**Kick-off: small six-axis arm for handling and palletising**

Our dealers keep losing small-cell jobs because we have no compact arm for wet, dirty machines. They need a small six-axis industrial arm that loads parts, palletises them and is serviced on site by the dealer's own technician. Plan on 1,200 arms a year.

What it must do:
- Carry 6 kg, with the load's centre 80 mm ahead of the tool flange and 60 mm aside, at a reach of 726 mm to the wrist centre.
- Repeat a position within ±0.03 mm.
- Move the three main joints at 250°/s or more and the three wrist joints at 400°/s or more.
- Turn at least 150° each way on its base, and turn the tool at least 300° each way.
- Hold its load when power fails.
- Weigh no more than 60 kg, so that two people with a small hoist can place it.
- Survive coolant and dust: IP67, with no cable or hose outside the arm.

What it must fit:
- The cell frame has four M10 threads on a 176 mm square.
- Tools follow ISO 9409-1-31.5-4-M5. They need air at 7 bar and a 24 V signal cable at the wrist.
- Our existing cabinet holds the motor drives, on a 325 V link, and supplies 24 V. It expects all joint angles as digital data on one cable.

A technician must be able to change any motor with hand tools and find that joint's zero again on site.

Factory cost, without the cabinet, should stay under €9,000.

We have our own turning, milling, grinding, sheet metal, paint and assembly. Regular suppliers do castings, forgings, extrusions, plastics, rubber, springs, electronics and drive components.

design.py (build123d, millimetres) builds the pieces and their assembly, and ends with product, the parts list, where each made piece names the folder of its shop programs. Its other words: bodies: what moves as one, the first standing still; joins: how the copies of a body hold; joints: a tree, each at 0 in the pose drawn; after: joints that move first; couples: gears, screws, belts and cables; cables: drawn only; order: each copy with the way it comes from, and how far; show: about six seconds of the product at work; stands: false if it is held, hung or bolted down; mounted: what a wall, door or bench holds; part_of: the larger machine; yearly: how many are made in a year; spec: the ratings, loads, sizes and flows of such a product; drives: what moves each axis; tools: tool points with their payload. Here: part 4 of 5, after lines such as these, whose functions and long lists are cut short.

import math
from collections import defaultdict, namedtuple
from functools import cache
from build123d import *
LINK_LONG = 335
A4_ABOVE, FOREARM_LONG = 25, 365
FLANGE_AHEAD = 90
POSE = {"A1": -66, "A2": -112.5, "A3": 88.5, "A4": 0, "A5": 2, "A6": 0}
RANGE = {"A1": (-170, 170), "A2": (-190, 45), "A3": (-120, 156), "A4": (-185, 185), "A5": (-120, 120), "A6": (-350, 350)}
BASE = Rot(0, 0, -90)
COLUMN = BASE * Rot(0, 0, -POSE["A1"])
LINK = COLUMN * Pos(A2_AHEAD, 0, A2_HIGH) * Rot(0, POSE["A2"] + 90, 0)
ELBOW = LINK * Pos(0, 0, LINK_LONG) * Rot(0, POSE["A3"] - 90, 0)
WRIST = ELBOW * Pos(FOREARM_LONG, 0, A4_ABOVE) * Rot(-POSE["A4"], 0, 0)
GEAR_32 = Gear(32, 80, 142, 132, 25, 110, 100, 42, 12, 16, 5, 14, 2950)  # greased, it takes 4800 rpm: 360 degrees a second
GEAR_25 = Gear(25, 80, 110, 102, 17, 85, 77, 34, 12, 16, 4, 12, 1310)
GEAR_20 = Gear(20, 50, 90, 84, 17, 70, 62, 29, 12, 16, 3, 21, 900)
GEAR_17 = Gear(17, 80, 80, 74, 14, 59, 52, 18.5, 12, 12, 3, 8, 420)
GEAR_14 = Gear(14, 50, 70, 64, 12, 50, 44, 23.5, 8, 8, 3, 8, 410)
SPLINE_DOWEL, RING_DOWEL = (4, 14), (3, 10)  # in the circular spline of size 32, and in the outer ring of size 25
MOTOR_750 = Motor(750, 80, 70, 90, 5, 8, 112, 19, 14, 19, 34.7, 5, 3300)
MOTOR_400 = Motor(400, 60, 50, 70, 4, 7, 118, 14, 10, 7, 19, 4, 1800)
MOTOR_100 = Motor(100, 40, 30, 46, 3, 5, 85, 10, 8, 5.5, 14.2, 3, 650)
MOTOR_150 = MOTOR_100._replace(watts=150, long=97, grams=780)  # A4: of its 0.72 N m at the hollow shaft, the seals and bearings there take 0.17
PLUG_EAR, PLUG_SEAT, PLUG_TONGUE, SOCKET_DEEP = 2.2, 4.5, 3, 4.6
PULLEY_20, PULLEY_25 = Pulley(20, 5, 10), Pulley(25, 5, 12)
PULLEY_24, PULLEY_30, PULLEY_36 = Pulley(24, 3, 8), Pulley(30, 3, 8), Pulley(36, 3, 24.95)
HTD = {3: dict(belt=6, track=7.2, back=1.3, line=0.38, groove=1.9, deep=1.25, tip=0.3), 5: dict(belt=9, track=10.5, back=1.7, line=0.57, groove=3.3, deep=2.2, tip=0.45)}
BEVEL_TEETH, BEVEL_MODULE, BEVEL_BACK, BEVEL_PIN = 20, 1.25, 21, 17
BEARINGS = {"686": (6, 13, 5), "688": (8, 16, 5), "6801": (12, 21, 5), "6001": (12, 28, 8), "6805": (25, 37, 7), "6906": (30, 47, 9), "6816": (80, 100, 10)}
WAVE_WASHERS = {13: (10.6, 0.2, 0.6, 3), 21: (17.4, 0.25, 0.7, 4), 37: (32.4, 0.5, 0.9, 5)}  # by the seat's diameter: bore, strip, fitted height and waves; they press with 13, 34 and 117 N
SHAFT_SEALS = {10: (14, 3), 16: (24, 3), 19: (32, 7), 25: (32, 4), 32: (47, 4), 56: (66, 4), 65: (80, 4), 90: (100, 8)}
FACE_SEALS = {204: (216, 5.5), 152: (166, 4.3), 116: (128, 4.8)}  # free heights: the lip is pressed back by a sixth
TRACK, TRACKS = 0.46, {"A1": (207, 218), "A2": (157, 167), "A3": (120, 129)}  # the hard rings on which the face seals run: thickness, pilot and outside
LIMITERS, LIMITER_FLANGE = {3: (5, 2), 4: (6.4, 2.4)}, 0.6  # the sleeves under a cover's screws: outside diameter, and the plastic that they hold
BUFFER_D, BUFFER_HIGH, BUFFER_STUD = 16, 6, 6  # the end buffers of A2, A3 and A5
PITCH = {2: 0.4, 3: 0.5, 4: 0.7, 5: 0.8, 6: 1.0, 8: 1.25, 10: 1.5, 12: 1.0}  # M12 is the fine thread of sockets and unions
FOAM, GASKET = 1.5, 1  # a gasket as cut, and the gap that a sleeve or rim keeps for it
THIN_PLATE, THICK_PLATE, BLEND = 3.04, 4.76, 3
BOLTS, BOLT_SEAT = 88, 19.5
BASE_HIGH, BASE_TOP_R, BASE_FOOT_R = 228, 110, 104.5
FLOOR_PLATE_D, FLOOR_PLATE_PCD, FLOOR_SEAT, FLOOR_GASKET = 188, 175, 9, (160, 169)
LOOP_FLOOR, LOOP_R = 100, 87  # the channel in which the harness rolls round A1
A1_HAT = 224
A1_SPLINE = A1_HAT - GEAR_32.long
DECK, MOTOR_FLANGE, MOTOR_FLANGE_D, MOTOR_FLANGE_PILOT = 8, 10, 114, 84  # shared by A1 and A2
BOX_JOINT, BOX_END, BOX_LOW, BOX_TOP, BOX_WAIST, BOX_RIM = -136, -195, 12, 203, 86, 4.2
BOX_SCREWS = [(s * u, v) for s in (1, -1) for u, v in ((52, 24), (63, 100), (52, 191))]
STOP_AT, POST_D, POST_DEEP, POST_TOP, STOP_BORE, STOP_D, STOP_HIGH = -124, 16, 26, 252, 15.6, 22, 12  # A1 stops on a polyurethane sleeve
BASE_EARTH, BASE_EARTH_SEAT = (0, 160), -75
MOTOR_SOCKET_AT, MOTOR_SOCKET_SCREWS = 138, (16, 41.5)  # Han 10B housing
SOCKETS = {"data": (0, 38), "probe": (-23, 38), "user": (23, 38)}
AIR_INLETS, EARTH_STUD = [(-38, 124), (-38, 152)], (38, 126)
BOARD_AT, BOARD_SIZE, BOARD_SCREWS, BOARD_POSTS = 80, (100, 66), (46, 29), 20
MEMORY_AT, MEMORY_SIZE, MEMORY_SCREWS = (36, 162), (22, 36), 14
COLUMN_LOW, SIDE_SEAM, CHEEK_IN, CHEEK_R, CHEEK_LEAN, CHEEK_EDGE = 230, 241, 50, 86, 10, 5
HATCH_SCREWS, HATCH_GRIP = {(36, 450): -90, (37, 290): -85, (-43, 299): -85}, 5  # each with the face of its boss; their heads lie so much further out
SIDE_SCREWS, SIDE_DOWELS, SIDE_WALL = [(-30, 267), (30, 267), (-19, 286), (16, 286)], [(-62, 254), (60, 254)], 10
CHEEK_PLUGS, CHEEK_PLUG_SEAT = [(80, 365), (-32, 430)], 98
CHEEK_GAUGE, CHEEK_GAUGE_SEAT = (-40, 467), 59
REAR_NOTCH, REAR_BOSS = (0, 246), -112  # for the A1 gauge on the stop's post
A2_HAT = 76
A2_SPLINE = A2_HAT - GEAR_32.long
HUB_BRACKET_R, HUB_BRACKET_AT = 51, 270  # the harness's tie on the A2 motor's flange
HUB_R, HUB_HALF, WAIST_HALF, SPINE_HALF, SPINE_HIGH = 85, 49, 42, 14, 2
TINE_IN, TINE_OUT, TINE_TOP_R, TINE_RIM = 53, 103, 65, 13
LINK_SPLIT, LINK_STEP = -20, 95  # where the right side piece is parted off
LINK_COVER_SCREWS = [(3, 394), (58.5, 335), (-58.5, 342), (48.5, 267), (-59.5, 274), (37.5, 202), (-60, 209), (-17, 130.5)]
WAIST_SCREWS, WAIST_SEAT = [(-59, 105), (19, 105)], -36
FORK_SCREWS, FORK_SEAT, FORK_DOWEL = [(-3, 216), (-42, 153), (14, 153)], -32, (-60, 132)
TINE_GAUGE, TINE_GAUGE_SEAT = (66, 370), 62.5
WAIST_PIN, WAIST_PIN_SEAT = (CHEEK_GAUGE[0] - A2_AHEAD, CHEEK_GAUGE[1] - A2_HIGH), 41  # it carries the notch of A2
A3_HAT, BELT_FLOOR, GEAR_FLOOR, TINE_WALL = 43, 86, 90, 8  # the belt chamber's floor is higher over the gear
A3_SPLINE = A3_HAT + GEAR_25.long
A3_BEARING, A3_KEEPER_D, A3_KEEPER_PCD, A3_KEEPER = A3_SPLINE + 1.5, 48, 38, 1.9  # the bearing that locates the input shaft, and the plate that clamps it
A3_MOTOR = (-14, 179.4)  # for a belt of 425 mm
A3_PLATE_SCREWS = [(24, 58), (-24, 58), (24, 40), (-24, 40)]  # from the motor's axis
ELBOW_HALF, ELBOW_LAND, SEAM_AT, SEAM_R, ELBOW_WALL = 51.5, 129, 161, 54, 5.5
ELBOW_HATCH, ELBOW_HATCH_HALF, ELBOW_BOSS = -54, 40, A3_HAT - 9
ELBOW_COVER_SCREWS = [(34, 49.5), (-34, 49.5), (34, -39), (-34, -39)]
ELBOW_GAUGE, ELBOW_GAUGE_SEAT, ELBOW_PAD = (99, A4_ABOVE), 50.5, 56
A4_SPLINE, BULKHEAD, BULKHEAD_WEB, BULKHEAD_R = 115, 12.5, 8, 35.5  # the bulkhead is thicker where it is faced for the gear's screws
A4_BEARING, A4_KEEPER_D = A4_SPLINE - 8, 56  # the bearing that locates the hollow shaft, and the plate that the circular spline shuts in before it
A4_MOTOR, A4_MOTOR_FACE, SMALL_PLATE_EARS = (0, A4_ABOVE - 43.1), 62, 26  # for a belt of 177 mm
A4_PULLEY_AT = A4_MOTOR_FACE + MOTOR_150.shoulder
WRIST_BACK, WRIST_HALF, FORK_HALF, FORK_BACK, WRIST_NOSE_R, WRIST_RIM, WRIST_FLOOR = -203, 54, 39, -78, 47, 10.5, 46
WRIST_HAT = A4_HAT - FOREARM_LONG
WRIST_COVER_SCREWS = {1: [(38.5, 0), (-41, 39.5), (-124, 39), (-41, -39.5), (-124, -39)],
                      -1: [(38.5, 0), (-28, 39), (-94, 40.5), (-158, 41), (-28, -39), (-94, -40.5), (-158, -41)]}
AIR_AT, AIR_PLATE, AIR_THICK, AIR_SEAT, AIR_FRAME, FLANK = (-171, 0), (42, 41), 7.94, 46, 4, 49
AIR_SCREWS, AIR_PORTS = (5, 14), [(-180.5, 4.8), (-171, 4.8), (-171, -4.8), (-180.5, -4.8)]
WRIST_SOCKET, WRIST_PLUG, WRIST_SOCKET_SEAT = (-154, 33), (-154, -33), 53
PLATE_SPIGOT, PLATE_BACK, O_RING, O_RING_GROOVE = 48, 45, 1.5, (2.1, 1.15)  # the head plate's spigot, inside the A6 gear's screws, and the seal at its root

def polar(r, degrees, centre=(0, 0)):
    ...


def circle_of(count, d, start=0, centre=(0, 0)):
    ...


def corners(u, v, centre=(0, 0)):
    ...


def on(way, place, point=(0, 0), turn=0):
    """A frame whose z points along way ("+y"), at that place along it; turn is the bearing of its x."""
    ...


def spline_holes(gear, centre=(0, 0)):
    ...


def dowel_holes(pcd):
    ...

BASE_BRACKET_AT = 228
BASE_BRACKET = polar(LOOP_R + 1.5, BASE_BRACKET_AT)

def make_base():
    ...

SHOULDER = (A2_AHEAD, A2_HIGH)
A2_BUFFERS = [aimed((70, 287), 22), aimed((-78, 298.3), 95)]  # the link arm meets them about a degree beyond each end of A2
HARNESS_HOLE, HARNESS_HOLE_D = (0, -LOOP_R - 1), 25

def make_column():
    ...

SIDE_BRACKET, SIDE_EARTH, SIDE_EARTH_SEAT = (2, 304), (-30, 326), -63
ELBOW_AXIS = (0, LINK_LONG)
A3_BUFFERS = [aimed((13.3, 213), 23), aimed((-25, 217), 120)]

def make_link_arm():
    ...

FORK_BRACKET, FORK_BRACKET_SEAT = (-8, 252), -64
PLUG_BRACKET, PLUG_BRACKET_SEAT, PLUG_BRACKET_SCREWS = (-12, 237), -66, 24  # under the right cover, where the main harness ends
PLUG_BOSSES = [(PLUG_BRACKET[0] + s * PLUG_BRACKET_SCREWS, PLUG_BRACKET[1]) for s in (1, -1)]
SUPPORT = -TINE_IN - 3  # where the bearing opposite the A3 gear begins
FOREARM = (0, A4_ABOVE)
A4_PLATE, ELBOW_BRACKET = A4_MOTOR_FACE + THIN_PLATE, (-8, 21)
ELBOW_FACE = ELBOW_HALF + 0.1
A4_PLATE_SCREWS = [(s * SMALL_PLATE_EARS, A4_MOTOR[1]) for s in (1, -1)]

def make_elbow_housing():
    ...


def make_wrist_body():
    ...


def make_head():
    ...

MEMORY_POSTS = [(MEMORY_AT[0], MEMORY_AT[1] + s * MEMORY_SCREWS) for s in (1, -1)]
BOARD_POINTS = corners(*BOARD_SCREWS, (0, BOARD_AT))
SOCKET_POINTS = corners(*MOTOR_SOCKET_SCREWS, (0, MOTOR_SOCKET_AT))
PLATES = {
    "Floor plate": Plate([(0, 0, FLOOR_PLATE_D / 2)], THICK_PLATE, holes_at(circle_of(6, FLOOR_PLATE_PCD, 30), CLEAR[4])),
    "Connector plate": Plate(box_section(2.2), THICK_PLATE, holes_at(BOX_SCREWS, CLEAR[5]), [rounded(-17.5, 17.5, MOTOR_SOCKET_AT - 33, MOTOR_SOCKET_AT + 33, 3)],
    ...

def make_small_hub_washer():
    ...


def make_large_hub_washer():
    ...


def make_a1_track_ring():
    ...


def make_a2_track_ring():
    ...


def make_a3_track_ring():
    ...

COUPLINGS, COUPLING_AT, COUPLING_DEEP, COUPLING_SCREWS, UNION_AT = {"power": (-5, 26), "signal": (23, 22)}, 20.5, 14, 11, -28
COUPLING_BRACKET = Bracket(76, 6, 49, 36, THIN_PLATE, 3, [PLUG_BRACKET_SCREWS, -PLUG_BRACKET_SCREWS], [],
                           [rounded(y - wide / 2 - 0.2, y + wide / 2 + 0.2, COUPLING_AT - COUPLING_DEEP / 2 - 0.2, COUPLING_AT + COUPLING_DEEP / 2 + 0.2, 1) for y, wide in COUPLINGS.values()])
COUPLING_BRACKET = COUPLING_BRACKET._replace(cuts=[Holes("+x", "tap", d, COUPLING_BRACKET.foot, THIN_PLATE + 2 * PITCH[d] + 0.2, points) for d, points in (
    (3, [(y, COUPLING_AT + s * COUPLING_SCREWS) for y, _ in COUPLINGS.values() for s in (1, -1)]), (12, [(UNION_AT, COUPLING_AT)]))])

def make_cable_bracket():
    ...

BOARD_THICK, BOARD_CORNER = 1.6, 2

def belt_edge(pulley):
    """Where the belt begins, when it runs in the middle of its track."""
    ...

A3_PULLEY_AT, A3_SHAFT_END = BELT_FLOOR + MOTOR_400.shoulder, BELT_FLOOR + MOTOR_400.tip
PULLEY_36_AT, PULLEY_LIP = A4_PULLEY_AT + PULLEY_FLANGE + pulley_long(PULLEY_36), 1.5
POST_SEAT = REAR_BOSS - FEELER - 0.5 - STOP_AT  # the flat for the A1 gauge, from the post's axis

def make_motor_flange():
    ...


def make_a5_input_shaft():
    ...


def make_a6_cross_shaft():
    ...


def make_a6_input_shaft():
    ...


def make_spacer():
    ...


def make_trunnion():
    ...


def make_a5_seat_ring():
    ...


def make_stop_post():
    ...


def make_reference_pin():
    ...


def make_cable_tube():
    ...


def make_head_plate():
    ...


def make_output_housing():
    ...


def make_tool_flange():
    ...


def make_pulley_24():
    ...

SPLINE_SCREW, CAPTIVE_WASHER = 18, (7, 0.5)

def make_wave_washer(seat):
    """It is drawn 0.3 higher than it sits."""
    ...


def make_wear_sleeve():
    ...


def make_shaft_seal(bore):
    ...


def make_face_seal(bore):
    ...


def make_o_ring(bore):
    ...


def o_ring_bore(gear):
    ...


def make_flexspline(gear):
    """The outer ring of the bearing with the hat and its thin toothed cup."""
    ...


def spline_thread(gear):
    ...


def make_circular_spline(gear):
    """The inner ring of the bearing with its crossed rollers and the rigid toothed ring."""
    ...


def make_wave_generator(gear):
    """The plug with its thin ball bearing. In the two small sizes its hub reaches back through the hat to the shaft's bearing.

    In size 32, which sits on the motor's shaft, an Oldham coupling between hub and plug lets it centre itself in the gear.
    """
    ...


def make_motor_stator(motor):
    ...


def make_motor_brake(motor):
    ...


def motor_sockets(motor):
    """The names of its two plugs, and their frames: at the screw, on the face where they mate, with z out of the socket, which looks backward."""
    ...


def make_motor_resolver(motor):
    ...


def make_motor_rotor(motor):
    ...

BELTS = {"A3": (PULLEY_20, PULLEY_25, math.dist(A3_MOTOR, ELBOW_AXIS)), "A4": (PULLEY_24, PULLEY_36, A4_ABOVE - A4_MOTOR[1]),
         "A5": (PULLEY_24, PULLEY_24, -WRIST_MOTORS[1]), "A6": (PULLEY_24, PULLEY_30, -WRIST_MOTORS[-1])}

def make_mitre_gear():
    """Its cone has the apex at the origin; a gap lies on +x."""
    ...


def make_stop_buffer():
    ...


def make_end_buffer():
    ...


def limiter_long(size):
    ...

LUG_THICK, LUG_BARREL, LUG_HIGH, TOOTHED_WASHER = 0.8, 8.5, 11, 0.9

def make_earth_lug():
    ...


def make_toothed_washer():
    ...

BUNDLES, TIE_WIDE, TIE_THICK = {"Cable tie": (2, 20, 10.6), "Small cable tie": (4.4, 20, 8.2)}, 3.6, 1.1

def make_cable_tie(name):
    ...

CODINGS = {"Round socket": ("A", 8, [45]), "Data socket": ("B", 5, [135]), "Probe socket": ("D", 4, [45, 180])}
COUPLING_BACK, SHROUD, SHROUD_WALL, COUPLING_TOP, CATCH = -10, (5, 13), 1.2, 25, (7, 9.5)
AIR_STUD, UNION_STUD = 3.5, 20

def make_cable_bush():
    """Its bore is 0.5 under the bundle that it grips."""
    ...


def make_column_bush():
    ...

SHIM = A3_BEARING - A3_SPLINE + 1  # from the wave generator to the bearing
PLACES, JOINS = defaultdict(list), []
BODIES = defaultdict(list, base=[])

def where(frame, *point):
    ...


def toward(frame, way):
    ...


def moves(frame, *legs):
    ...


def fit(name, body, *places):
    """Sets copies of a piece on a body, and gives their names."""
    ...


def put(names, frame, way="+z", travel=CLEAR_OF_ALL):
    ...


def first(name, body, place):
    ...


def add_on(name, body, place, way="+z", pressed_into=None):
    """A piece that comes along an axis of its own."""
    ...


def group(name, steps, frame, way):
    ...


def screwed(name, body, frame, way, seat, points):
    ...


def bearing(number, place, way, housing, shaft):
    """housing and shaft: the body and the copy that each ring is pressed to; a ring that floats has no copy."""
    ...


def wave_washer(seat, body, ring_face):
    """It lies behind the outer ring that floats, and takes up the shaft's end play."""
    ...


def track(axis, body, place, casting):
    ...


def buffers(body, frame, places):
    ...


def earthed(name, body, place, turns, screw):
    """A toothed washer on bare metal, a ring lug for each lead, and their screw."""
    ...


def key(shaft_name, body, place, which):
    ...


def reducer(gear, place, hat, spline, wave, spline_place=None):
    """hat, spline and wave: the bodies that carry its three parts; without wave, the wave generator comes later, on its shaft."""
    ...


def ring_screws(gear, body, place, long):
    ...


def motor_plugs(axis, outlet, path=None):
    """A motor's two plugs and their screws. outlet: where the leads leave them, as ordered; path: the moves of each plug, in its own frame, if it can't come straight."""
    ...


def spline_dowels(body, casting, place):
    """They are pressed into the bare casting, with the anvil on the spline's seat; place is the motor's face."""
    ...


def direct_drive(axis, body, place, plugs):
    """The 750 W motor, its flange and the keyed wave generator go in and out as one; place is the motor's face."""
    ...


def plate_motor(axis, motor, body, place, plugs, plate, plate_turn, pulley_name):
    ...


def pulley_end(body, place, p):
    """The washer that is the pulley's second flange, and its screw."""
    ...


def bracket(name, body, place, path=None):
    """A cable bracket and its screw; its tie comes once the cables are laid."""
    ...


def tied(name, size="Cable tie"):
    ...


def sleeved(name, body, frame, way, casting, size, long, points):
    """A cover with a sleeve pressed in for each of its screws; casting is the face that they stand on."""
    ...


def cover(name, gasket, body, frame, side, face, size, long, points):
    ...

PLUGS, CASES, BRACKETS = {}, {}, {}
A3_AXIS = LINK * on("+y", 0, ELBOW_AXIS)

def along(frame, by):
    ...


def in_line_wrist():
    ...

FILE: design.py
def forearm():
    housing, hat, motor = ("elbow", "Elbow housing-1"), ELBOW * on("+y", A3_HAT), ELBOW * on("+x", A4_MOTOR_FACE, A4_MOTOR)
    shaft, a4_hat, clip = ("A4 input", "Wave generator 20-1"), WRIST * on("-x", WRIST_HAT), ELBOW * on("-y", ELBOW_BOSS, ELBOW_BRACKET, 90)
    return [first("Elbow housing", "elbow", ELBOW),
            *[track("A3", "elbow", ELBOW * on(way, side * ELBOW_FACE), housing[1]) for way, side in (("+y", 1), ("-y", -1))],
            add_on("Shaft seal 25", "elbow", ELBOW * on("-x", A4_BEARING - 0.2, FOREARM), "-z", housing[1]),
            add_on("Shaft seal 90", "elbow", ELBOW * on("+x", SEAM_AT - 8, FOREARM), "+z", housing[1]),
            # Both bearings are pressed on the hollow shaft on the bench. A sleeve on the keeper's rim then presses the rear one into the elbow by its outer ring.
            *group("A4 shaft", [first("Wave generator 20", "A4 input", a4_hat),
                                add_on("A4 bearing keeper", "elbow", ELBOW * on("+x", A4_BEARING + 7, FOREARM), "-z"),
                                bearing("6805", ELBOW * on("+x", A4_BEARING, FOREARM), "-z", housing, shaft),
                                bearing("6805", along(a4_hat, -8), "-z", ("wrist", None), shaft)], ELBOW, "+x"),
            add_on("Pulley 36", "A4 input", ELBOW * on("-x", PULLEY_36_AT, FOREARM), "+z", shaft[1]),  # the press backs up the shaft's open front end, so no bearing takes the force
            *group("in-line wrist", in_line_wrist(), ELBOW, "+x"),
            *[{"put": fit("Washer screw", "elbow", *[ELBOW * on("-x", A4_SPLINE - BULKHEAD, p) for p in spline_holes(GEAR_20, FOREARM) if side * p[0] > 0]),
               "path": moves(ELBOW, ("-x", 36), (inward, 2), ("-x", 200))} for side, inward in ((1, "-y"), (-1, "+y"))],
            # The belt slips over the loom's free end, which is unplugged in the right tine when the belt is changed.
            *group("A4 motor", [*plate_motor("A4", MOTOR_150, "elbow", motor, 90, "Small motor plate", 0, "Pulley 24"),
                                add_on("A4 belt", "elbow", ELBOW * on("+x", A4_PULLEY_AT + belt_edge(PULLEY_24), A4_MOTOR, 90)),
                                *pulley_end("A4 rotor", along(motor, MOTOR_150.shoulder), PULLEY_24)], ELBOW, "-x"),
            screwed("Screw M3x10", "elbow", ELBOW, "-x", A4_MOTOR_FACE, A4_PLATE_SCREWS),
            *motor_plugs("A4", "back"),
            *bracket("elbow", "elbow", clip, moves(ELBOW, ("-y", 12), ("-x", 200))),
            tied("elbow", "Small cable tie"),
            screwed("Long gauge cartridge", "elbow", ELBOW, "+y", ELBOW_GAUGE_SEAT, [ELBOW_GAUGE]),
            *[add_on("Dowel 3x10", "elbow", hat * Pos(*p, -RING_DOWEL[1] / 2), "+z", housing[1]) for p in dowel_holes(GEAR_25.ring_pcd)],
            wave_washer(21, "elbow", along(hat, -5.5)),
            *group("A3 shaft", [first("A3 input shaft", "A3 input", A3_AXIS), bearing("6801", along(hat, -5.5), "-z", ("elbow", None), ("A3 input", "A3 input shaft-1")),
                                key("A3 input shaft", "A3 input", A3_AXIS, 0)], ELBOW, "+y"),
            *reducer(GEAR_25, hat, "elbow", "link", "A3 input", along(A3_AXIS, A3_HAT)),
            ring_screws(GEAR_25, "elbow", hat, 25),
            add_on("Shim", "A3 input", along(A3_AXIS, A3_SPLINE - 1)),
            bearing("6816", ELBOW * on("-y", SUPPORT), "+z", ("link", None), housing)]


def a1_axis():
    hat = COLUMN * on("-z", A1_HAT)
    column = [first("Column", "column", COLUMN),
              track("A1", "column", COLUMN * on("-z", COLUMN_LOW), "Column-1"),
              *buffers("column", COLUMN, A2_BUFFERS),
              *reducer(GEAR_32, hat, "column", "base", None, BASE * on("-z", A1_HAT)), ring_screws(GEAR_32, "column", hat, 35)]
    post, motor = BASE * Pos(STOP_AT, 0, 0), along(BASE, A1_SPLINE - DECK - MOTOR_FLANGE)
    return [first("Base", "base", BASE),
            *spline_dowels("base", "Base-1", motor),
            *bracket("base", "base", BASE * on("+z", LOOP_FLOOR, BASE_BRACKET, BASE_BRACKET_AT + 180)),
            tied("base"),  # the main harness is laid in its channel, and its upper end goes through the column's floor as that comes down
            *earthed("base", "base", BASE * on("-x", BASE_EARTH_SEAT, BASE_EARTH), [90], "Screw M5x8"),
            add_on("Face seal 204", "base", along(BASE, BASE_HIGH - 3), "+z", "Base-1"),
            add_on("Stop post", "base", post, "+z", "Base-1"),
            add_on("Stop buffer", "base", along(post, BASE_HIGH), "+z", "Stop post-1"),
            *group("column", column, BASE, "+z"),
            add_on("Column bush", "column", COLUMN * Pos(*HARNESS_HOLE, COLUMN_LOW), "+z", "Column-1"),
            screwed("Gauge cartridge", "base", post, "-x", POST_SEAT, [REAR_NOTCH]),
            *direct_drive("A1", "base", motor, 180),
            *motor_plugs("A1", "back")]


def a2_axis():
    hat, face = COLUMN * on("-y", A2_HAT, SHOULDER), A2_SPLINE - DECK - MOTOR_FLANGE
    motor = LINK * on("+y", face)
    arm = [first("Link arm", "link", LINK),
           *spline_dowels("link", "Link arm-1", motor),
           *[track("A2", "link", LINK * on(way, side * HUB_HALF), "Link arm-1") for way, side in (("+y", 1), ("-y", -1))],
           add_on("Reference pin", "link", LINK * on("+y", 0, WAIST_PIN), "+z", "Link arm-1"),
           *buffers("link", LINK, A3_BUFFERS)]
    return [add_on("Face seal 152", "column", COLUMN * on("-y", CHEEK_IN + 3, SHOULDER), "+z", "Column-1"),
            *reducer(GEAR_32, hat, "column", "link", None, LINK * on("-y", A2_HAT)),
            ring_screws(GEAR_32, "column", hat, 35),
            *group("link arm", arm, LINK, "-y"),
            *direct_drive("A2", "link", motor, 180),
            *bracket("hub", "link", LINK * on("-y", face, polar(HUB_BRACKET_R, HUB_BRACKET_AT), HUB_BRACKET_AT), moves(LINK, ("+z", 2), ("-y", 200)))]


def a3_axis():
    motor, keeper = LINK * on("+y", BELT_FLOOR, A3_MOTOR), LINK * on("-y", A3_BEARING, ELBOW_AXIS)
    run = math.degrees(math.atan2(LINK_LONG - A3_MOTOR[1], -A3_MOTOR[0]))
    return [add_on("Face seal 116", "link", LINK * on("-y", TINE_IN + 3, ELBOW_AXIS), "+z", "Link arm-1"),
            bearing("6001", along(A3_AXIS, A3_BEARING), "-z", ("link", "Link arm-1"), ("A3 input", "A3 input shaft-1")),
            add_on("A3 bearing keeper", "link", keeper),
            screwed("Sunk screw M3x8", "link", keeper, "+z", A3_KEEPER, circle_of(4, A3_KEEPER_PCD, 45)),
            *group("forearm", forearm(), LINK, "-y"),  # the shaft is drawn into the bearing by its end thread, against a sleeve on the inner ring
            screwed("Screw M4x20", "link", LINK, "+y", GEAR_FLOOR, spline_holes(GEAR_25, ELBOW_AXIS)),
            add_on("Shaft seal 16", "link", along(A3_AXIS, GEAR_FLOOR - SHAFT_SEALS[16][1]), "+z", "Link arm-1"),
            add_on("A3 spacer", "A3 input", A3_AXIS),
            key("A3 input shaft", "A3 input", A3_AXIS, 1),
            add_on("Pulley 25", "A3 input", along(A3_AXIS, A3_PULLEY_AT)),
            *group("A3 motor", plate_motor("A3", MOTOR_400, "link", motor, 90, "A3 motor plate", 180, "Pulley 20"), LINK, "+y"),
            screwed("Button screw M4x12", "link", LINK, "+y", BELT_FLOOR + THICK_PLATE, [(A3_MOTOR[0] + u, A3_MOTOR[1] + v) for u, v in A3_PLATE_SCREWS]),
            add_on("A3 belt", "link", LINK * on("+y", A3_PULLEY_AT + belt_edge(PULLEY_20), A3_MOTOR, run)),
            *pulley_end("A3 rotor", along(motor, MOTOR_400.shoulder), PULLEY_20),
            *pulley_end("A3 input", along(A3_AXIS, A3_PULLEY_AT), PULLEY_25)]


def dowels(body, frame, face, points, pressed_into):
    return [add_on("Dowel 6x16", body, frame * on("-y", face + 9, p), "+z", pressed_into) for p in points]


def side_pieces():
    fork = [first("Link side piece", "link", LINK), add_on("Face seal 116", "link", LINK * on("+y", SUPPORT, ELBOW_AXIS), "+z", "Link side piece-1"),
            *bracket("fork", "link", LINK * on("-y", FORK_BRACKET_SEAT, FORK_BRACKET))]
    cheek = [first("Column side piece", "column", COLUMN), add_on("Face seal 152", "column", COLUMN * on("+y", -CHEEK_IN - 3, SHOULDER), "+z", "Column side piece-1"),
             *bracket("cheek", "column", COLUMN * on("-y", -CHEEK_IN - SIDE_WALL, SIDE_BRACKET)),
             *earthed("column", "column", COLUMN * on("-y", SIDE_EARTH_SEAT, SIDE_EARTH), [270], "Screw M5x8")]
    JOINS.append(["Column gasket-1", "Column-1", "glue"])  # it is self-adhesive
    return [*dowels("link", LINK, LINK_SPLIT, [FORK_DOWEL], "Link arm-1"),
            *group("right tine", fork, LINK, "-y"),
            screwed("Screw M5x30", "link", LINK, "-y", WAIST_SEAT, WAIST_SCREWS),
            screwed("Screw M5x25", "link", LINK, "-y", FORK_SEAT, FORK_SCREWS),
            *dowels("column", COLUMN, -CHEEK_IN, SIDE_DOWELS, "Column-1"),
            put(fit("Column gasket", "column", along(COLUMN, SIDE_SEAM)), COLUMN, "-y"),
            *group("right cheek", cheek, COLUMN, "-y"),  # it is threaded over the harness's upper end
            screwed("Screw M6x20", "column", COLUMN, "-y", -CHEEK_IN - SIDE_WALL, SIDE_SCREWS)]


COUPLING_FOOT = LINK * on("-y", PLUG_BRACKET_SEAT, PLUG_BRACKET, 270)
COUPLING_PLACES = {kind: COUPLING_FOOT * on("-x", COUPLING_BRACKET.foot, (y, COUPLING_AT)) for kind, (y, _) in COUPLINGS.items()}
UNION_PLACE = COUPLING_FOOT * on("-x", COUPLING_BRACKET.foot - THIN_PLATE, (UNION_AT, COUPLING_AT))


def wiring():
    """The main harness is drawn on through hub and waist, and the bare contacts of both looms are clicked into the couplings. The ties are drawn tight at mid travel."""
    sockets = [step for kind, place in COUPLING_PLACES.items() for step in (add_on(f"{kind.title()} coupling socket", "link", place, "-z"),
               screwed("Screw M3x6", "link", place, "-z", -2, [(0, s * COUPLING_SCREWS) for s in (1, -1)]))]
    JOINS.extend([f"{kind.title()} coupling plug-1", f"{kind.title()} coupling socket-1", "snap"] for kind in COUPLINGS)
    return [tied("hub"), tied("cheek"), *motor_plugs("A2", "end"), *motor_plugs("A3", "side"),
            *group("couplings", [first("Coupling bracket", "link", COUPLING_FOOT), *sockets, add_on("Air union", "link", UNION_PLACE)], LINK, "-y"),
            screwed("Screw M4x8", "link", LINK, "-y", PLUG_BRACKET_SEAT - THIN_PLATE, PLUG_BOSSES),
            *[{"put": fit(f"{kind.title()} coupling plug", "link", place), "path": moves(LINK, ("+z", 10), ("-y", 60))} for kind, place in COUPLING_PLACES.items()],
            tied("fork", "Small cable tie")]


PANEL = BASE * on("+x", BOX_END - THICK_PLATE)  # the connector plate's outer face
BOARDS = THICK_PLATE + BOARD_POSTS


def connector_panel():
    posts, socket = BOARD_POINTS + MEMORY_POSTS, PANEL * on("-z", 0, (0, MOTOR_SOCKET_AT))
    return [first("Connector plate", "base", PANEL),
            *group("motor socket", [first("Motor socket", "base", socket), add_on("Motor socket seal", "base", socket, "-z")], socket, "+z"),
            screwed("Screw M4x8", "base", PANEL, "-z", -4, SOCKET_POINTS),
            *[screwed(name, "base", PANEL, "-z", 0, [SOCKETS[lead]]) for lead, name in (("data", "Data socket"), ("probe", "Probe socket"), ("user", "Round socket"))],
            screwed("Air union", "base", PANEL, "-z", 0, AIR_INLETS[:1]),
            screwed("Vent plug", "base", PANEL, "-z", 0, AIR_INLETS[1:]),
            *earthed("stud", "base", PANEL * Pos(*EARTH_STUD, THICK_PLATE), [180, 0, 90], "Screw M5x25"),
            *[screwed(name, "base", PANEL, "-z", -TOOTHED_WASHER * (k > 0) - 4.7 * (k > 1) - max(0, k - 2), [EARTH_STUD])  # the cabinet's lug goes between the plain washers
              for k, name in enumerate(("Toothed washer", "Earth nut", "Washer M5", "Washer M5", "Earth nut"))],
            screwed("Board post", "base", PANEL, "+z", THICK_PLATE, posts),
            add_on("Converter board", "base", PANEL * Pos(0, BOARD_AT, BOARDS)),
            add_on("Memory board", "base", PANEL * Pos(*MEMORY_AT, BOARDS)),
            screwed("Button screw M3x6", "base", PANEL, "+z", BOARDS + BOARD_THICK, posts)]


def closing():
    return [add_on("Box gasket", "base", BASE * on("+x", BOX_JOINT - FOAM), "-z"),
            put(fit("Connection box", "base", BASE), BASE, "-x"),
            add_on("Box gasket", "base", BASE * on("+x", BOX_END), "-z"),
            *group("connector panel", connector_panel(), BASE, "-x"),
            screwed("Screw M5x75", "base", PANEL, "-z", 0, BOX_SCREWS),
            add_on("Floor gasket", "base", along(BASE, FLOOR_SEAT + GASKET - FOAM), "-z"),
            add_on("Floor plate", "base", along(BASE, FLOOR_SEAT - THICK_PLATE), "-z"),
            screwed("Button screw M4x12", "base", BASE, "-z", FLOOR_SEAT - THICK_PLATE, circle_of(6, FLOOR_PLATE_PCD, 30)),
            put(fit("Column cover seal", "column", COLUMN), COLUMN, "-y"),
            *[screwed("Boss gasket", "column", COLUMN, "-y", face, [p]) for p, face in HATCH_SCREWS.items()],
            put(fit("Column cover", "column", COLUMN), COLUMN, "-y"),
            *[screwed("Screw M5x16", "column", COLUMN, "-y", face - HATCH_GRIP, [p]) for p, face in HATCH_SCREWS.items()],
            screwed("Screw M5x8", "column", COLUMN, "+y", CHEEK_PLUG_SEAT, CHEEK_PLUGS),
            screwed("Gauge cartridge", "column", COLUMN, "+y", CHEEK_GAUGE_SEAT, [CHEEK_GAUGE]),
            screwed("Gauge cartridge", "link", LINK, "+y", TINE_GAUGE_SEAT, [TINE_GAUGE]),
            *cover("Left link cover", "Link gasket", "link", LINK, 1, TINE_OUT, 4, 12, LINK_COVER_SCREWS),
            *cover("Right link cover", "Link gasket", "link", LINK, -1, TINE_OUT, 4, 12, LINK_COVER_SCREWS),
            add_on("Elbow gasket", "elbow", ELBOW * on("+x", ELBOW_HATCH - FOAM), "-z"),
            *sleeved("Elbow cover", "elbow", ELBOW, "-x", ELBOW_HATCH, 3, 10, ELBOW_COVER_SCREWS),
            *cover("Left wrist cover", "Left wrist gasket", "wrist", WRIST, 1, WRIST_HALF, 3, 10, WRIST_COVER_SCREWS[1]),
            *cover("Right wrist cover", "Right wrist gasket", "wrist", WRIST, -1, WRIST_HALF, 3, 10, WRIST_COVER_SCREWS[-1]),
            *[{"put": fit(name, "base", BASE * Pos(u, v, z)), "path": [[0, 0, 30], where(BASE, 2 * u, 2 * v, 0)]}
              for name, z in (("Washer M10", BOLT_SEAT), ("Foundation bolt", BOLT_SEAT + 2)) for u, v in corners(BOLTS, BOLTS)]]


ORDER = a1_axis() + a2_axis() + a3_axis() + side_pieces() + wiring() + closing()


# ---------------------------------------------------------------- the harness
# A way is a row of corners (body, point); a cable rounds them off, and touches each leg once, nearer to its milder corner.
# The main harness runs from the connector plate to the motors of A1 to A3 and to the couplings in the right tine; the forearm's loom goes on from there.
POWER_D, WRIST_POWER_D, SIGNAL_D = 6.5, 5, 4
LOOP_TIED, LOOP_LOW, LOOP_HIGH, LOOP_BEND = LOOP_FLOOR + BUNDLES["Cable tie"][1], LOOP_FLOOR + 12, BASE_HIGH - 16, 96
# Round the A2 motor the harness lies in a second rolling loop: one leg in the cheek, one in the hub, and a bend between them that moves half as far as the link.
# Its bend begins at -80 degrees with A2 at 45, and at 38 with A2 at -190, short of the cover's top boss.
ROUND_MOTOR, TIED_IN_HUB = HUB_BRACKET_R + BUNDLES["Cable tie"][0], A2_SPLINE - DECK - MOTOR_FLANGE - BUNDLES["Cable tie"][1]
CHEEK_LEG, HUB_LEG, A2_BEND = -72, TIED_IN_HUB - 4, -80 + (RANGE["A2"][1] - POSE["A2"]) / 2  # the hub's leg passes over the heads of the motor's screws


def way_of(body, frame, *points):
    return [(body, Vector(where(frame, *p))) for p in points]


def round_a2(degrees, y, centre=(0, 0), r=ROUND_MOTOR + 1):
    x, z = polar(r, degrees, centre)
    return x, y, z


round_a1 = lambda degrees, z: (*polar(LOOP_R + 1.5, degrees), z)
ROUND_A1 = (way_of("base", BASE, (-132, 20, LOOP_TIED), (-94, 6, LOOP_TIED), *[round_a1(BASE_BRACKET_AT + a, LOOP_TIED if a < 20 else LOOP_LOW) for a in range(-12, 200, 24)],
                   round_a1(LOOP_BEND - 16, LOOP_LOW + 6), round_a1(LOOP_BEND, LOOP_LOW + 32))
            + way_of("column", COLUMN, round_a1(LOOP_BEND + POSE["A1"], LOOP_HIGH - 32), round_a1(LOOP_BEND + POSE["A1"] - 16, LOOP_HIGH - 6), *[round_a1(a, LOOP_HIGH - 4) for a in (-12, -36)], round_a1(-62, LOOP_HIGH - 11),
                     *[(*HARNESS_HOLE, z) for z in (LOOP_HIGH - 17, COLUMN_LOW + 2, 258)], (4, -80, 284)))
BEND_IN_LINK = A2_BEND + POSE["A2"] + 90
ROUND_A2 = (ROUND_A1 + way_of("column", COLUMN, (4, -80, 328), (20, -75, 345), *[round_a2(a, CHEEK_LEG, SHOULDER) for a in (-64, -38, -12)], round_a2(A2_BEND + 15, CHEEK_LEG, SHOULDER), round_a2(A2_BEND + 36, CHEEK_LEG + 18, SHOULDER))
            + way_of("link", LINK, round_a2(BEND_IN_LINK + 36, HUB_LEG - 18), *[round_a2(a, HUB_LEG) for a in (BEND_IN_LINK + 15, -31, -55)], *[round_a2(HUB_BRACKET_AT + a, TIED_IN_HUB) for a in (12, -12)]))
INTO_WAIST = ROUND_A2 + way_of("link", LINK, *[round_a2(a, HUB_LEG) for a in (232, 206, 180, 154)], (-20, TIED_IN_HUB, 58))
INTO_TINE = INTO_WAIST + way_of("link", LINK, (-18, TIED_IN_HUB, 130), (-16, -46, 130))
# The forearm's loom is tied on both sides of A3. Behind its tie in the elbow the leads of A4 leave it, and the rest turns back in a loop, so that A4's twist spreads over 270 mm.
TIED_IN_FORK = (FORK_BRACKET[0] + BUNDLES["Small cable tie"][0], FORK_BRACKET_SEAT - BUNDLES["Small cable tie"][1])
TIED_IN_ELBOW = (ELBOW_BOSS - BUNDLES["Small cable tie"][1], ELBOW_BRACKET[1] + BUNDLES["Small cable tie"][0])
INTO_ELBOW = (way_of("link", LINK, (*TIED_IN_FORK, 240), (*TIED_IN_FORK, 264), (*TIED_IN_FORK, 280), (6, -104, LINK_LONG + 4))
              + way_of("elbow", ELBOW, (22, -50, 12), (22, *TIED_IN_ELBOW), (ELBOW_BRACKET[0], *TIED_IN_ELBOW), (-27, *TIED_IN_ELBOW)))
INTO_WRIST = (INTO_ELBOW + way_of("elbow", ELBOW, (-41, 7, 38), (-39, -2, 56), (-25, -3, 67), (22, 0, 67), (48, 0, A4_ABOVE), (76, 0, A4_ABOVE), (140, 0, A4_ABOVE))
              + way_of("wrist", WRIST, (-216, 0, 0), (-204, 0, 0)))
# Each cable's place in the main harness, and in the loom, whose six for the wrist lie round a middle of their own.
LAY = {"A2": [(7.3, 0), (6.7, 5.3)], "A3": [(-7.3, 0), (-4.5, -7.3)], "A4": [(0, -5.5), (4.5, -7.3)], "earth": (-6.6, 5.1),
       "A5": [(2.55, 3.4), (2.05, 7.95)], "A6": [(-2.55, 3.4), (-2.05, 7.95)], "user": [(2.05, -1.15), (-2.05, -1.15)]}
LOOM_LAY = {"A4": [(-6.6, -3), (-6.1, 3)], "A5": [(-2.55, 0), (-2.05, -4.55)], "A6": [(2.55, 0), (2.05, -4.55)], "user": [(-2.05, 4.55), (2.05, 4.55)]}
LOOM_MIDDLE = -1.6


def beside(way, u, v):
    """The corners of a cable that lies at u, v in the bundle."""
    legs = [(b - a).normalized() for (_, a), (_, b) in zip(way, way[1:])]
    across = Vector(0, 0, 1).cross(legs[0]).normalized()
    off, shifted = across * u + legs[0].cross(across) * v, []
    for (body, p), before, after in zip(way, legs[:1] + legs, legs + legs[-1:]):
        mitred = off - before * (off.dot(before + after) / before.dot(before + after))
        shifted.append((body, p + mitred))
        off = mitred - after * mitred.dot(after)
    return shifted


def to_elbow(u, v):
    return beside(INTO_WRIST, u - LOOM_MIDDLE, v)[:len(INTO_ELBOW)]


def to_wrist(u, v):
    return to_elbow(u, v) + beside(INTO_WRIST, u, v)[len(INTO_ELBOW):]


def cable(d, finish, way):
    legs = [(body, a, b) for (_, a), (body, b) in zip(way, way[1:])]
    sharp = [0.1 + math.tan(math.radians((b - a).get_angle(c - b)) / 2) for (_, a, b), (_, _, c) in zip(legs, legs[1:])]
    touched = [(leg[0], leg[1] + (leg[2] - leg[1]) * s / (s + t), leg) for leg, s, t in zip(legs[1:], sharp, sharp[1:])]
    points = [(way[0][0], way[0][1], legs[0]), *touched, (way[-1][0], way[-1][1], legs[-1])]
    return {"d": d, "finish": finish, "through": [[body, [round(c, 2) for c in p], [round(c, 3) for c in (b - a).normalized()]] for body, p, (_, a, b) in points]}


def into_plug(axis, k, lead):
    body, plug = PLUGS[axis][k]
    return way_of(body, plug, (lead, 0, 0), (0, 0, 0))


def from_panel(u, v, depth, *onward):
    return way_of("base", PANEL, (u, v, depth), *onward)


SOCKET_BACK, BOARD_TOP = 14, BOARDS + BOARD_THICK
RESOLVER_PLUGS = [(-34 + 13.6 * k, 27) for k in range(6)]  # on the converter board
MEMORY_PLUG, LEAD_PLUGS = (44, -8), {name: (SOCKETS[name][0], -14) for name in ("data", "probe")}

COUPLED = {"power": {"A4": (-8, 0), "A5": (0, 0), "A6": (8, 0)}, "signal": {"A4": (-5, 3), "A5": (5, 3), "A6": (-5, -3), "user": (5, -3)}}  # each cable's place on its coupling
UNDER_COUPLINGS, OVER_COUPLINGS = -56, COUPLING_TOP + 10  # where the leads turn up to them, and in toward the tie


def parted(d, finish, start, lay, place, at, ends, loom):
    """A lead that is parted in the right tine: its piece of the main harness, and its piece of the loom."""
    return [cable(d, finish, start + beside(INTO_TINE, *lay) + way_of("link", place, (*at, UNDER_COUPLINGS), (*at, ends[0]))),
            cable(d, finish, way_of("link", place, (*at, ends[1]), (*at, OVER_COUPLINGS)) + loom)]


# For a motor's power lead and its resolver lead: the corners between bundle and plug, on the motor's link, and how far it runs straight into the plug.
LAST_CORNERS = {"A1": [([(-100, -20, 70)], 40), ([(-100, 20, 72)], 40)],
                "A2": [([(-40, -8, -45), (-55, -31, -16)], 10), ([], 14)],
                "A3": [([], 26), ([], 26)],
                "A4": [([(-48, 20, 30), (-68, 14, 18), (-69, 0, 3)], 25), ([(-46, 21, 41), (-71, 16, 27)], 35)],
                "A5": [([(-172, 12, 0), (-158, -14, 37), (-134, -22, 37)], 12), ([(-180, 12, 0), (-157, -14, -30), (-133, -12, -41)], 12)],
                "A6": [([(-181, -8, 0), (-177, -17, -35), (-162, 7, -48)], 19), ([(-190, -4, 6), (-182, -10, 36), (-171, 15, 41)], 16)]}
FRAMES = {"base": BASE, "link": LINK, "elbow": ELBOW, "wrist": WRIST}


def motor_cables(n, axis):
    pin, (u, v) = (8 - 16 * (n % 2), MOTOR_SOCKET_AT + 10 * (n // 2)), RESOLVER_PLUGS[n]
    starts = [from_panel(*pin, SOCKET_BACK, (*pin, SOCKET_BACK + 24)), from_panel(u, BOARD_AT + v, BOARD_TOP, (u, BOARD_AT + v, BOARD_TOP + 20))]
    for k, (d, finish, kind) in enumerate([(POWER_D if n < 3 else WRIST_POWER_D, "orange rubber", "power"), (SIGNAL_D, "green rubber", "signal")]):
        body, (points, lead) = PLUGS[axis][k][0], LAST_CORNERS[axis][k]
        end = way_of(body, FRAMES[body], *points) + into_plug(axis, k, lead)
        if axis in LOOM_LAY:
            loom = (to_elbow if axis == "A4" else to_wrist)(*LOOM_LAY[axis][k])
            yield from parted(d, finish, starts[k], LAY[axis][k], COUPLING_PLACES[kind], COUPLED[kind][axis], (COUPLING_BACK, COUPLING_TOP), loom + end)
        else:
            trunk = {"A2": ROUND_A2, "A3": INTO_WAIST + way_of("link", LINK, (-18, TIED_IN_HUB, 100))}.get(axis)
            yield cable(d, finish, starts[k] + (beside(trunk, *LAY[axis][k]) if trunk else []) + end)

def harness():
    (air_u, air_v), (user_u, user_v), back = AIR_PORTS[0], WRIST_SOCKET, 11
    from_stud = lambda k, lead: into_plug("stud", k, lead)[::-1]
    to_board = lambda start, depth, u, v: from_panel(*start, depth, (*start, BOARD_TOP + 28), (u, BOARD_AT + v, BOARD_TOP + 28), (u, BOARD_AT + v, BOARD_TOP))
    return [*[c for n, axis in enumerate(POSE) for c in motor_cables(n, axis)],
            *parted(SIGNAL_D, "blue plastic", from_panel(*AIR_INLETS[0], UNION_STUD - 2, (*AIR_INLETS[0], 44)), LAY["user"][0], UNION_PLACE, (0, 0), (2 - UNION_STUD, 9),
                    to_wrist(*LOOM_LAY["user"][0]) + way_of("wrist", WRIST, (air_u, 2, air_v - 4), (air_u, AIR_SEAT - 4, air_v))),
            *parted(SIGNAL_D, "black rubber", from_panel(*SOCKETS["user"], back, (*SOCKETS["user"], 60), (30, 96, 50)), LAY["user"][1],
                    COUPLING_PLACES["signal"], COUPLED["signal"]["user"], (COUPLING_BACK, COUPLING_TOP),
                    to_wrist(*LOOM_LAY["user"][1]) + way_of("wrist", WRIST, (-180, 3, 3), (-178, 2, 30), (user_u, 12, user_v), (user_u, WRIST_SOCKET_SEAT - back, user_v))),
            *[cable(3, "black rubber", to_board(SOCKETS[name], back, *plug)) for name, plug in LEAD_PLUGS.items()],
            cable(3, "grey rubber", to_board(MEMORY_AT, BOARD_TOP, *MEMORY_PLUG)),
            cable(3, "yellow rubber", from_stud(0, 12) + from_panel(6, 116, SOCKET_BACK + 15, (6, 116, SOCKET_BACK))),
            cable(3, "yellow rubber", from_stud(1, 26) + beside(ROUND_A1, *LAY["earth"]) + into_plug("column", 0, 12)),
            cable(3, "yellow rubber", from_stud(2, 30) + into_plug("base", 0, 30))]


# ---------------------------------------------------------------- the product
WHITE, GREY, DARK, ZINC = "#e3e3de paint", "#6c6c6e paint", "#4a4b4d paint", "zinc steel"
MADE = {
    "aluminium A356": {GREY: ["Base", "Connection box"], WHITE: ["Column", "Column side piece", "Column cover", "Link arm", "Link side piece", "Elbow housing", "Wrist body", "Head"]},
    "PC-ABS": {WHITE: ["Left link cover", "Right link cover", "Elbow cover", "Left wrist cover", "Right wrist cover"]},
    "aluminium 6061-T6": {WHITE: ["Head plate"], "aluminium": ["Cable tube", "Pulley 20", "Pulley 24", "Pulley 25", "Pulley 30", "Pulley 36"]},
    "aluminium 5052-H32": {DARK: ["Air plate"]},
    "alloy steel 42CrMo4": {"blackened steel": ["Output housing", "Tool flange", "Stop post"], "steel": ["A3 input shaft", "A3 spacer", "A5 input shaft", "A5 seat ring", "A6 cross shaft", "A6 input shaft", "Trunnion"]},
    "free-cutting steel 11SMnPb30": {"steel": ["Spacer", "Bearing retainer", "A5 bearing keeper"], ZINC: ["Small pulley washer", "Large pulley washer"]},
    "stainless steel 303": {"steel": ["Reference pin"]},
    "stainless spring steel 301": {"steel": [f"{axis} track ring" for axis in TRACKS]},
    "mild steel S235": {ZINC: ["Floor plate", "A3 motor plate", "Small motor plate", "Coupling bracket"], DARK: ["Connector plate"]},
    "steel C45": {"blackened steel": ["Motor flange"]},
    "steel DC01": {ZINC: ["Cable bracket", "Small hub washer", "Large hub washer"], "steel": ["A3 bearing keeper", "A4 bearing keeper"]},
    "foam": {"#b4b5b2 rubber": [name for name in PLATES if name.endswith("gasket")], "#3c3d40 rubber": ["Column cover seal"]},
    "FR4": {"green plastic": ["Converter board", "Memory board"]},
}
# These clamp less metal than their diameter, on shaft ends, brackets and the tool flange, so they are bought with a locking patch on the thread (DIN 267-27).
PATCHED_SCREWS = ("Button screw M3x6", "Button screw M4x6", "Button screw M4x8", "Screw M3x8", "Screw M4x8", "Screw M5x10")


def thread(d, start, end, point=(0, 0), male=False):
    return {"male": male, "d": d, "pitch": PITCH[d], "from": [*point, start], "to": [*point, end]}


def bought(name, grams, finish="steel", material="steel", threads=()):
    return {"bought": name, "grams": round(grams, 2), "finish": finish, "material": material} | ({"threads": list(threads)} if threads else {})


def studded(name, grams, d, stud, finish="steel", material="steel", more=()):
    return bought(name, grams, finish, material, [thread(d, 0, -stud, male=True), *more])


def pieces():
    table = {name: {"folder": name.lower().replace(" ", "_"), "material": material, "finish": finish}
             for material, finishes in MADE.items() for finish, names in finishes.items() for name in names}
    for name in PLACES:
        kind, _, size = name.rpartition(" ")
        standard = {"Screw": "ISO4762", "Painted screw": "ISO4762", "Button screw": "ISO7380", "Sunk screw": "ISO10642", "Pin": "ISO2338", "Dowel": "ISO2338", "Washer": "ISO7089"}
        if kind in standard:
            table[name] = {"bought": f"{standard[kind]} {size}" + " with pre-applied thread lock" * (name in PATCHED_SCREWS), "finish": WHITE if kind == "Painted screw" else ZINC}
        elif kind == "Key":
            wide, long = map(int, size.split("x"))
            table[name] = bought(f"parallel key DIN 6885 A {wide}x{size}", wide * wide * long * 0.007)
    for number, (bore, d, wide) in BEARINGS.items():  # the two on A4's fast hollow shaft lie behind lip seals, so their own seals don't touch
        for part, share in (("outer", 0.6), ("inner", 0.4)):
            table[f"Bearing {number} {part} ring"] = bought(f"ball bearing {number}-{'2RZ' if number == '6805' else '2RS'}", 0.0042 * (d * d - bore * bore) * wide * share)
    for seat, (bore, strip, _, waves) in WAVE_WASHERS.items():
        table[f"Wave washer {seat}"] = bought(f"wave spring washer for a {seat} mm bearing seat, strip {strip}, {waves} waves", 0.006 * ((seat - 0.4) ** 2 - bore ** 2) * strip, material="spring steel") | {"flexible": True}
    for size in LIMITERS:
        table[f"Limiter M{size}"] = bought(f"headed compression limiter for M{size}, {limiter_long(size)} long", 0.04 * size ** 2, "nickel", "brass")
    for g in (GEAR_32, GEAR_25, GEAR_20, GEAR_17, GEAR_14):
        unit = f"strain wave reducer, {'flat ' * (g is GEAR_17)}hat type with crossed roller bearing{' and Oldham coupling' * (g is GEAR_32)}, size {g.size}, {g.ratio}:1"
        hollow_shaft = 0.12 * (g is GEAR_20)
        table[f"Flexspline {g.size}"] = bought(unit, (0.5 - hollow_shaft) * g.grams)
        table[f"Circular spline {g.size}"] = bought(unit, 0.37 * g.grams, threads=[thread(g.screw, g.long, g.long - spline_thread(g), p) for p in spline_holes(g)])
        table[f"Wave generator {g.size}"] = bought(unit, (0.13 + hollow_shaft) * g.grams)
        if g.size >= 25:
            table[f"O-ring {g.size}"] = {"bought": f"ORING {o_ring_bore(g)}x1.5"}
    for m in (MOTOR_750, MOTOR_400, MOTOR_150, MOTOR_100):
        unit = f"short AC servo motor for robot joints, 230 V {m.watts} W with 24 V holding brake, resolver and thermal protector"
        for part, share, finish in (("Stator", 0.55, "black paint"), ("Brake", 0.18, "steel"), ("Resolver", 0.05, "black plastic")):
            sockets = [frame.position for _, frame in motor_sockets(m) if part == ("Stator" if m is MOTOR_750 else "Resolver")]
            table[f"{part} {m.watts} W"] = bought(unit, share * m.grams, finish, threads=[thread(2, p.Z, p.Z + SOCKET_DEEP - 0.2, (p.X, p.Y)) for p in sockets])
        table[f"Rotor {m.watts} W"] = bought(unit, 0.22 * m.grams, threads=[thread(m.end_screw, m.tip, m.tip - 2.2 * m.end_screw)])
    for bore, (d, wide) in SHAFT_SEALS.items():
        table[f"Shaft seal {bore}"] = bought(f"radial shaft seal {bore}x{d}x{wide} NBR", 0.02 * d * wide, "black rubber", "rubber NBR")
    for bore, (d, high) in FACE_SEALS.items():
        table[f"Face seal {bore}"] = bought(f"axial lip seal {bore}x{d}x{high} NBR", 0.08 * d, "#3c3d40 rubber", "rubber NBR")
    for axis, (driver, driven, apart) in BELTS.items():
        long = round((2 * apart + (driver.teeth + driven.teeth) * driver.pitch / 2) / driver.pitch) * driver.pitch
        table[f"{axis} belt"] = bought(f"toothed belt HTD {long}-{driver.pitch}M-{HTD[driver.pitch]['belt']}", long * driver.pitch ** 2 / 650, "black rubber", "rubber CR")
    for name, (coding, poles, _) in CODINGS.items():
        table[name] = studded(f"panel socket M12x1, {coding}-coded, {poles} poles, 30 V 2 A, IP67", 14, 12, 11, "nickel", "brass")
    for kind, contacts in (("Power", "18 contacts at 4.2 mm, 600 V 5 A"), ("Signal", "32 contacts at 2.5 mm, 50 V 2 A")):
        table[f"{kind} coupling socket"] = bought(f"keyed panel socket, {contacts}", 12, "black plastic", "PA6")
        table[f"{kind} coupling plug"] = bought(f"keyed plug with latch, {contacts}", 9, "black plastic", "PA6")
    return table | {
        "Mitre gear": bought(f"hardened mitre gear, module {BEVEL_MODULE}, {BEVEL_TEETH} teeth", 22),
        "Gauge cartridge": studded("zeroing gauge cartridge M6 with sprung feeler", 6, 6, 6),
        "Long gauge cartridge": studded("zeroing gauge cartridge M6 with long sprung feeler, sealed", 7, 6, 6),
        "Stop buffer": bought(f"polyurethane sleeve {STOP_BORE}x{STOP_D}x{STOP_HIGH}, 92 Shore A", 3, "black rubber", "rubber PU"),
        "End buffer": studded(f"polyurethane stop buffer {BUFFER_D}x{BUFFER_HIGH}, 92 Shore A, on a steel plate and an M5 stud", 5, 5, BUFFER_STUD, "#d9d9d2 rubber"),
        "Wear sleeve": bought("shaft wear sleeve 90 mm, hard stainless, plunge ground", 11, material="stainless steel"),
        "Motor plug": bought("keyed screw-locked plug for motor and brake, 6 contacts at 3 mm, 400 V 5 A", 3, "black plastic", "PA6"),
        "Large motor plug": bought("keyed screw-locked plug for motor and brake, 6 contacts at 4.2 mm, 600 V 9 A", 6, "black plastic", "PA6"),
        "Resolver plug": bought("keyed screw-locked plug for resolver and winding sensor, 8 contacts at 2 mm, 50 V 1 A", 2, "black plastic", "PA6"),
        "Washer screw": studded(f"socket cap screw M3x{SPLINE_SCREW}, class 12.9, black oxide, with captive hard washer", 1.5, 3, SPLINE_SCREW - CAPTIVE_WASHER[1], "blackened steel"),
        "Head O-ring": {"bought": f"ORING {PLATE_SPIGOT}x{O_RING}"},
        "Earth lug": bought("ring lug M5, bent, tinned", 1.2, "tin", "copper"),
        "Toothed washer": bought("toothed lock washer DIN 6798 A 5.3", 0.3, ZINC),
        "Column bush": bought(f"slit cable bush with round mouths for a {HARNESS_HOLE_D} mm hole", 2, "black rubber", "rubber NBR"),
        "Vent plug": studded("pressure-equalising plug M12x1 with membrane and seal, IP67", 4, 12, 9, "black plastic", "PA6"),
        "Blanking plug": studded("blanking plug M12x1 with seal, IP67", 4, 12, 9, "white plastic", "PA6"),
        "Port plug": studded("sealing plug M5", 1, 5, AIR_STUD, "nickel", "brass"),
        "Air fitting": studded("push-in fitting M5 for 4 mm hose, 10 bar", 4, 5, AIR_STUD, "nickel", "brass"),
        "Air union": studded("bulkhead push-in union M12x1 for 4 mm hose, 10 bar", 14, 12, UNION_STUD, "nickel", "brass"),
        "Cable bush": bought("slit cable bush for a 17 mm bore", 2, "black rubber", "rubber NBR"),
        "Shim": bought(f"shim ring 12x17x{SHIM}", 2.2),
        "Board post": studded(f"hexagon spacer M3x{BOARD_POSTS}", 4, 3, 4, "brass", "brass", [thread(3, BOARD_POSTS, BOARD_POSTS - 7)]),
        "Motor socket": bought("heavy-duty connector 10B, sealed bulkhead housing with 42 contacts, 250 V 10 A, IP67", 190, "#8b8d90 paint", "aluminium"),
        "Motor socket seal": bought(f"flange seal for a 10B bulkhead housing, square cord {O_RING} NBR", 0.6, "black rubber", "rubber NBR"),
        "Foundation bolt": studded("foundation screw M10, cap head, class 8.8", 33, 10, BOLT_SEAT + 2, ZINC) | {"hosted": True},
        "Cable tie": bought("cable tie 3.6x140", 0.7, "black plastic", "PA6"),
        "Small cable tie": bought("cable tie 3.6x100", 0.5, "black plastic", "PA6"),
        "Earth nut": {"bought": "ISO4032 M5", "finish": ZINC},
    }


ELBOW_OPEN, PAYLOAD, LOAD_CENTRE = -28, 6, (FLANGE_AHEAD + 80, 0, 60)


def hinge(name, carrier, body, frame, way):
    travel = {"range": [end - POSE[name] for end in RANGE[name]]} if name in POSE else {}
    return {"name": name, "type": "hinge", "on": carrier, "moves": body, "at": where(frame, 0, 0, 0), "axis": toward(frame, way)} | travel


def shaft_hinge(body, carrier, copy, way="+z"):
    name, _, number = copy.rpartition("-")
    return hinge(body, carrier, body, PLACES[name][int(number) - 1], way)


def on_body(body, name):
    return next(copy for copy in BODIES[body] if copy.startswith(name))


def motor_hinge(axis, carrier):
    return shaft_hinge(f"{axis} rotor", carrier, on_body(f"{axis} rotor", "Rotor"))


def geared(axis, shaft, ratio, output="Flexspline"):
    wave = on_body(shaft, "Wave generator")
    return {"follows": shaft, "drive": axis, "ratio": ratio, "between": [wave, wave.replace("Wave generator", output)], "unit": True}


def belted(axis, shaft):
    return {"follows": f"{axis} rotor", "drive": shaft, "between": [on_body(f"{axis} rotor", "Pulley"), on_body(shaft, "Pulley")], "belt": f"{axis} belt-1"}


def drive(axis, rated, peak, speed):
    rotor = on_body(f"{axis} rotor", "Rotor")
    return {"joint": axis, "by": [rotor.replace("Rotor", "Stator"), rotor], "rated": rated, "peak": peak, "speed": speed, "brake": True}


def reach(seconds, *angles):
    return {"move": {axis: angle - POSE[axis] for axis, angle in zip(POSE, angles)}, "seconds": seconds}


def copies(name, piece):
    return [place * piece for place in PLACES[name]]


if __name__ == "__main__":
    assembly = Compound(children=[
        *copies("Column", make_column()),  # Column
        *copies("A1 track ring", make_a1_track_ring()),  # A1 track ring
        *copies("Column bush", make_column_bush()),  # Column bush
        *copies("End buffer", make_end_buffer()),  # End buffer
        *copies("Flexspline 32", make_flexspline(GEAR_32)),  # Flexspline 32
        *copies("Circular spline 32", make_circular_spline(GEAR_32)),  # Circular spline 32
        *copies("O-ring 32", make_o_ring(o_ring_bore(GEAR_32))),  # O-ring 32
        *copies("Base", make_base()),  # Base
        *copies("Cable bracket", make_cable_bracket()),  # Cable bracket
        *copies("Cable tie", make_cable_tie("Cable tie")),  # Cable tie
        *copies("Small cable tie", make_cable_tie("Small cable tie")),  # Small cable tie
        *copies("Toothed washer", make_toothed_washer()),  # Toothed washer
        *copies("Earth lug", make_earth_lug()),  # Earth lug
        *copies("Face seal 204", make_face_seal(204)),  # Face seal 204
        *copies("Stop post", make_stop_post()),  # Stop post
        *copies("Stop buffer", make_stop_buffer()),  # Stop buffer
        *copies("Motor flange", make_motor_flange()),  # Motor flange
        *copies("Shaft seal 19", make_shaft_seal(19)),  # Shaft seal 19
        *copies("Stator 750 W", make_motor_stator(MOTOR_750)),  # Stator 750 W
        *copies("Brake 750 W", make_motor_brake(MOTOR_750)),  # Brake 750 W
        *copies("Resolver 750 W", make_motor_resolver(MOTOR_750)),  # Resolver 750 W
        *copies("Rotor 750 W", make_motor_rotor(MOTOR_750)),  # Rotor 750 W
        *copies("Wave generator 32", make_wave_generator(GEAR_32)),  # Wave generator 32
        *copies("Large hub washer", make_large_hub_washer()),  # Large hub washer
        *copies("Face seal 152", make_face_seal(152)),  # Face seal 152
        *copies("Link arm", make_link_arm()),  # Link arm
        *copies("A2 track ring", make_a2_track_ring()),  # A2 track ring
        *copies("Reference pin", make_reference_pin()),  # Reference pin
        *copies("Face seal 116", make_face_seal(116)),  # Face seal 116
        *copies("Elbow housing", make_elbow_housing()),  # Elbow housing
        *copies("A3 track ring", make_a3_track_ring()),  # A3 track ring
        *copies("Shaft seal 25", make_shaft_seal(25)),  # Shaft seal 25
        *copies("Shaft seal 90", make_shaft_seal(90)),  # Shaft seal 90
        *copies("Wrist body", make_wrist_body()),  # Wrist body
        *copies("Cable tube", make_cable_tube()),  # Cable tube
        *copies("Cable bush", make_cable_bush()),  # Cable bush
        *copies("Wear sleeve", make_wear_sleeve()),  # Wear sleeve
        *copies("Head", make_head()),  # Head
        *copies("Head O-ring", make_o_ring(PLATE_SPIGOT)),  # Head O-ring
        *copies("Head plate", make_head_plate()),  # Head plate
        *copies("A6 input shaft", make_a6_input_shaft()),  # A6 input shaft
        *copies("Mitre gear", make_mitre_gear()),  # Mitre gear
        *copies("Flexspline 14", make_flexspline(GEAR_14)),  # Flexspline 14
        *copies("Circular spline 14", make_circular_spline(GEAR_14)),  # Circular spline 14
        *copies("Wave generator 14", make_wave_generator(GEAR_14)),  # Wave generator 14
        *copies("Small hub washer", make_small_hub_washer()),  # Small hub washer
        *copies("Output housing", make_output_housing()),  # Output housing
        *copies("Shaft seal 56", make_shaft_seal(56)),  # Shaft seal 56
        *copies("Tool flange", make_tool_flange()),  # Tool flange
        *copies("Flexspline 17", make_flexspline(GEAR_17)),  # Flexspline 17
        *copies("Circular spline 17", make_circular_spline(GEAR_17)),  # Circular spline 17
        *copies("Wave generator 17", make_wave_generator(GEAR_17)),  # Wave generator 17
        *copies("Wave washer 13", make_wave_washer(13)),  # Wave washer 13
        *copies("A5 seat ring", make_a5_seat_ring()),  # A5 seat ring
        *copies("Shaft seal 65", make_shaft_seal(65)),  # Shaft seal 65
        *copies("A5 input shaft", make_a5_input_shaft()),  # A5 input shaft
        *copies("Shaft seal 10", make_shaft_seal(10)),  # Shaft seal 10
        *copies("Trunnion", make_trunnion()),  # Trunnion
        *copies("Shaft seal 32", make_shaft_seal(32)),  # Shaft seal 32
        *copies("A6 cross shaft", make_a6_cross_shaft()),  # A6 cross shaft
        *copies("Spacer", make_spacer()),  # Spacer
        *copies("Pulley 24", make_pulley_24()),  # Pulley 24
        *copies("Stator 100 W", make_motor_stator(MOTOR_100)),  # Stator 100 W
        *copies("Brake 100 W", make_motor_brake(MOTOR_100)),  # Brake 100 W
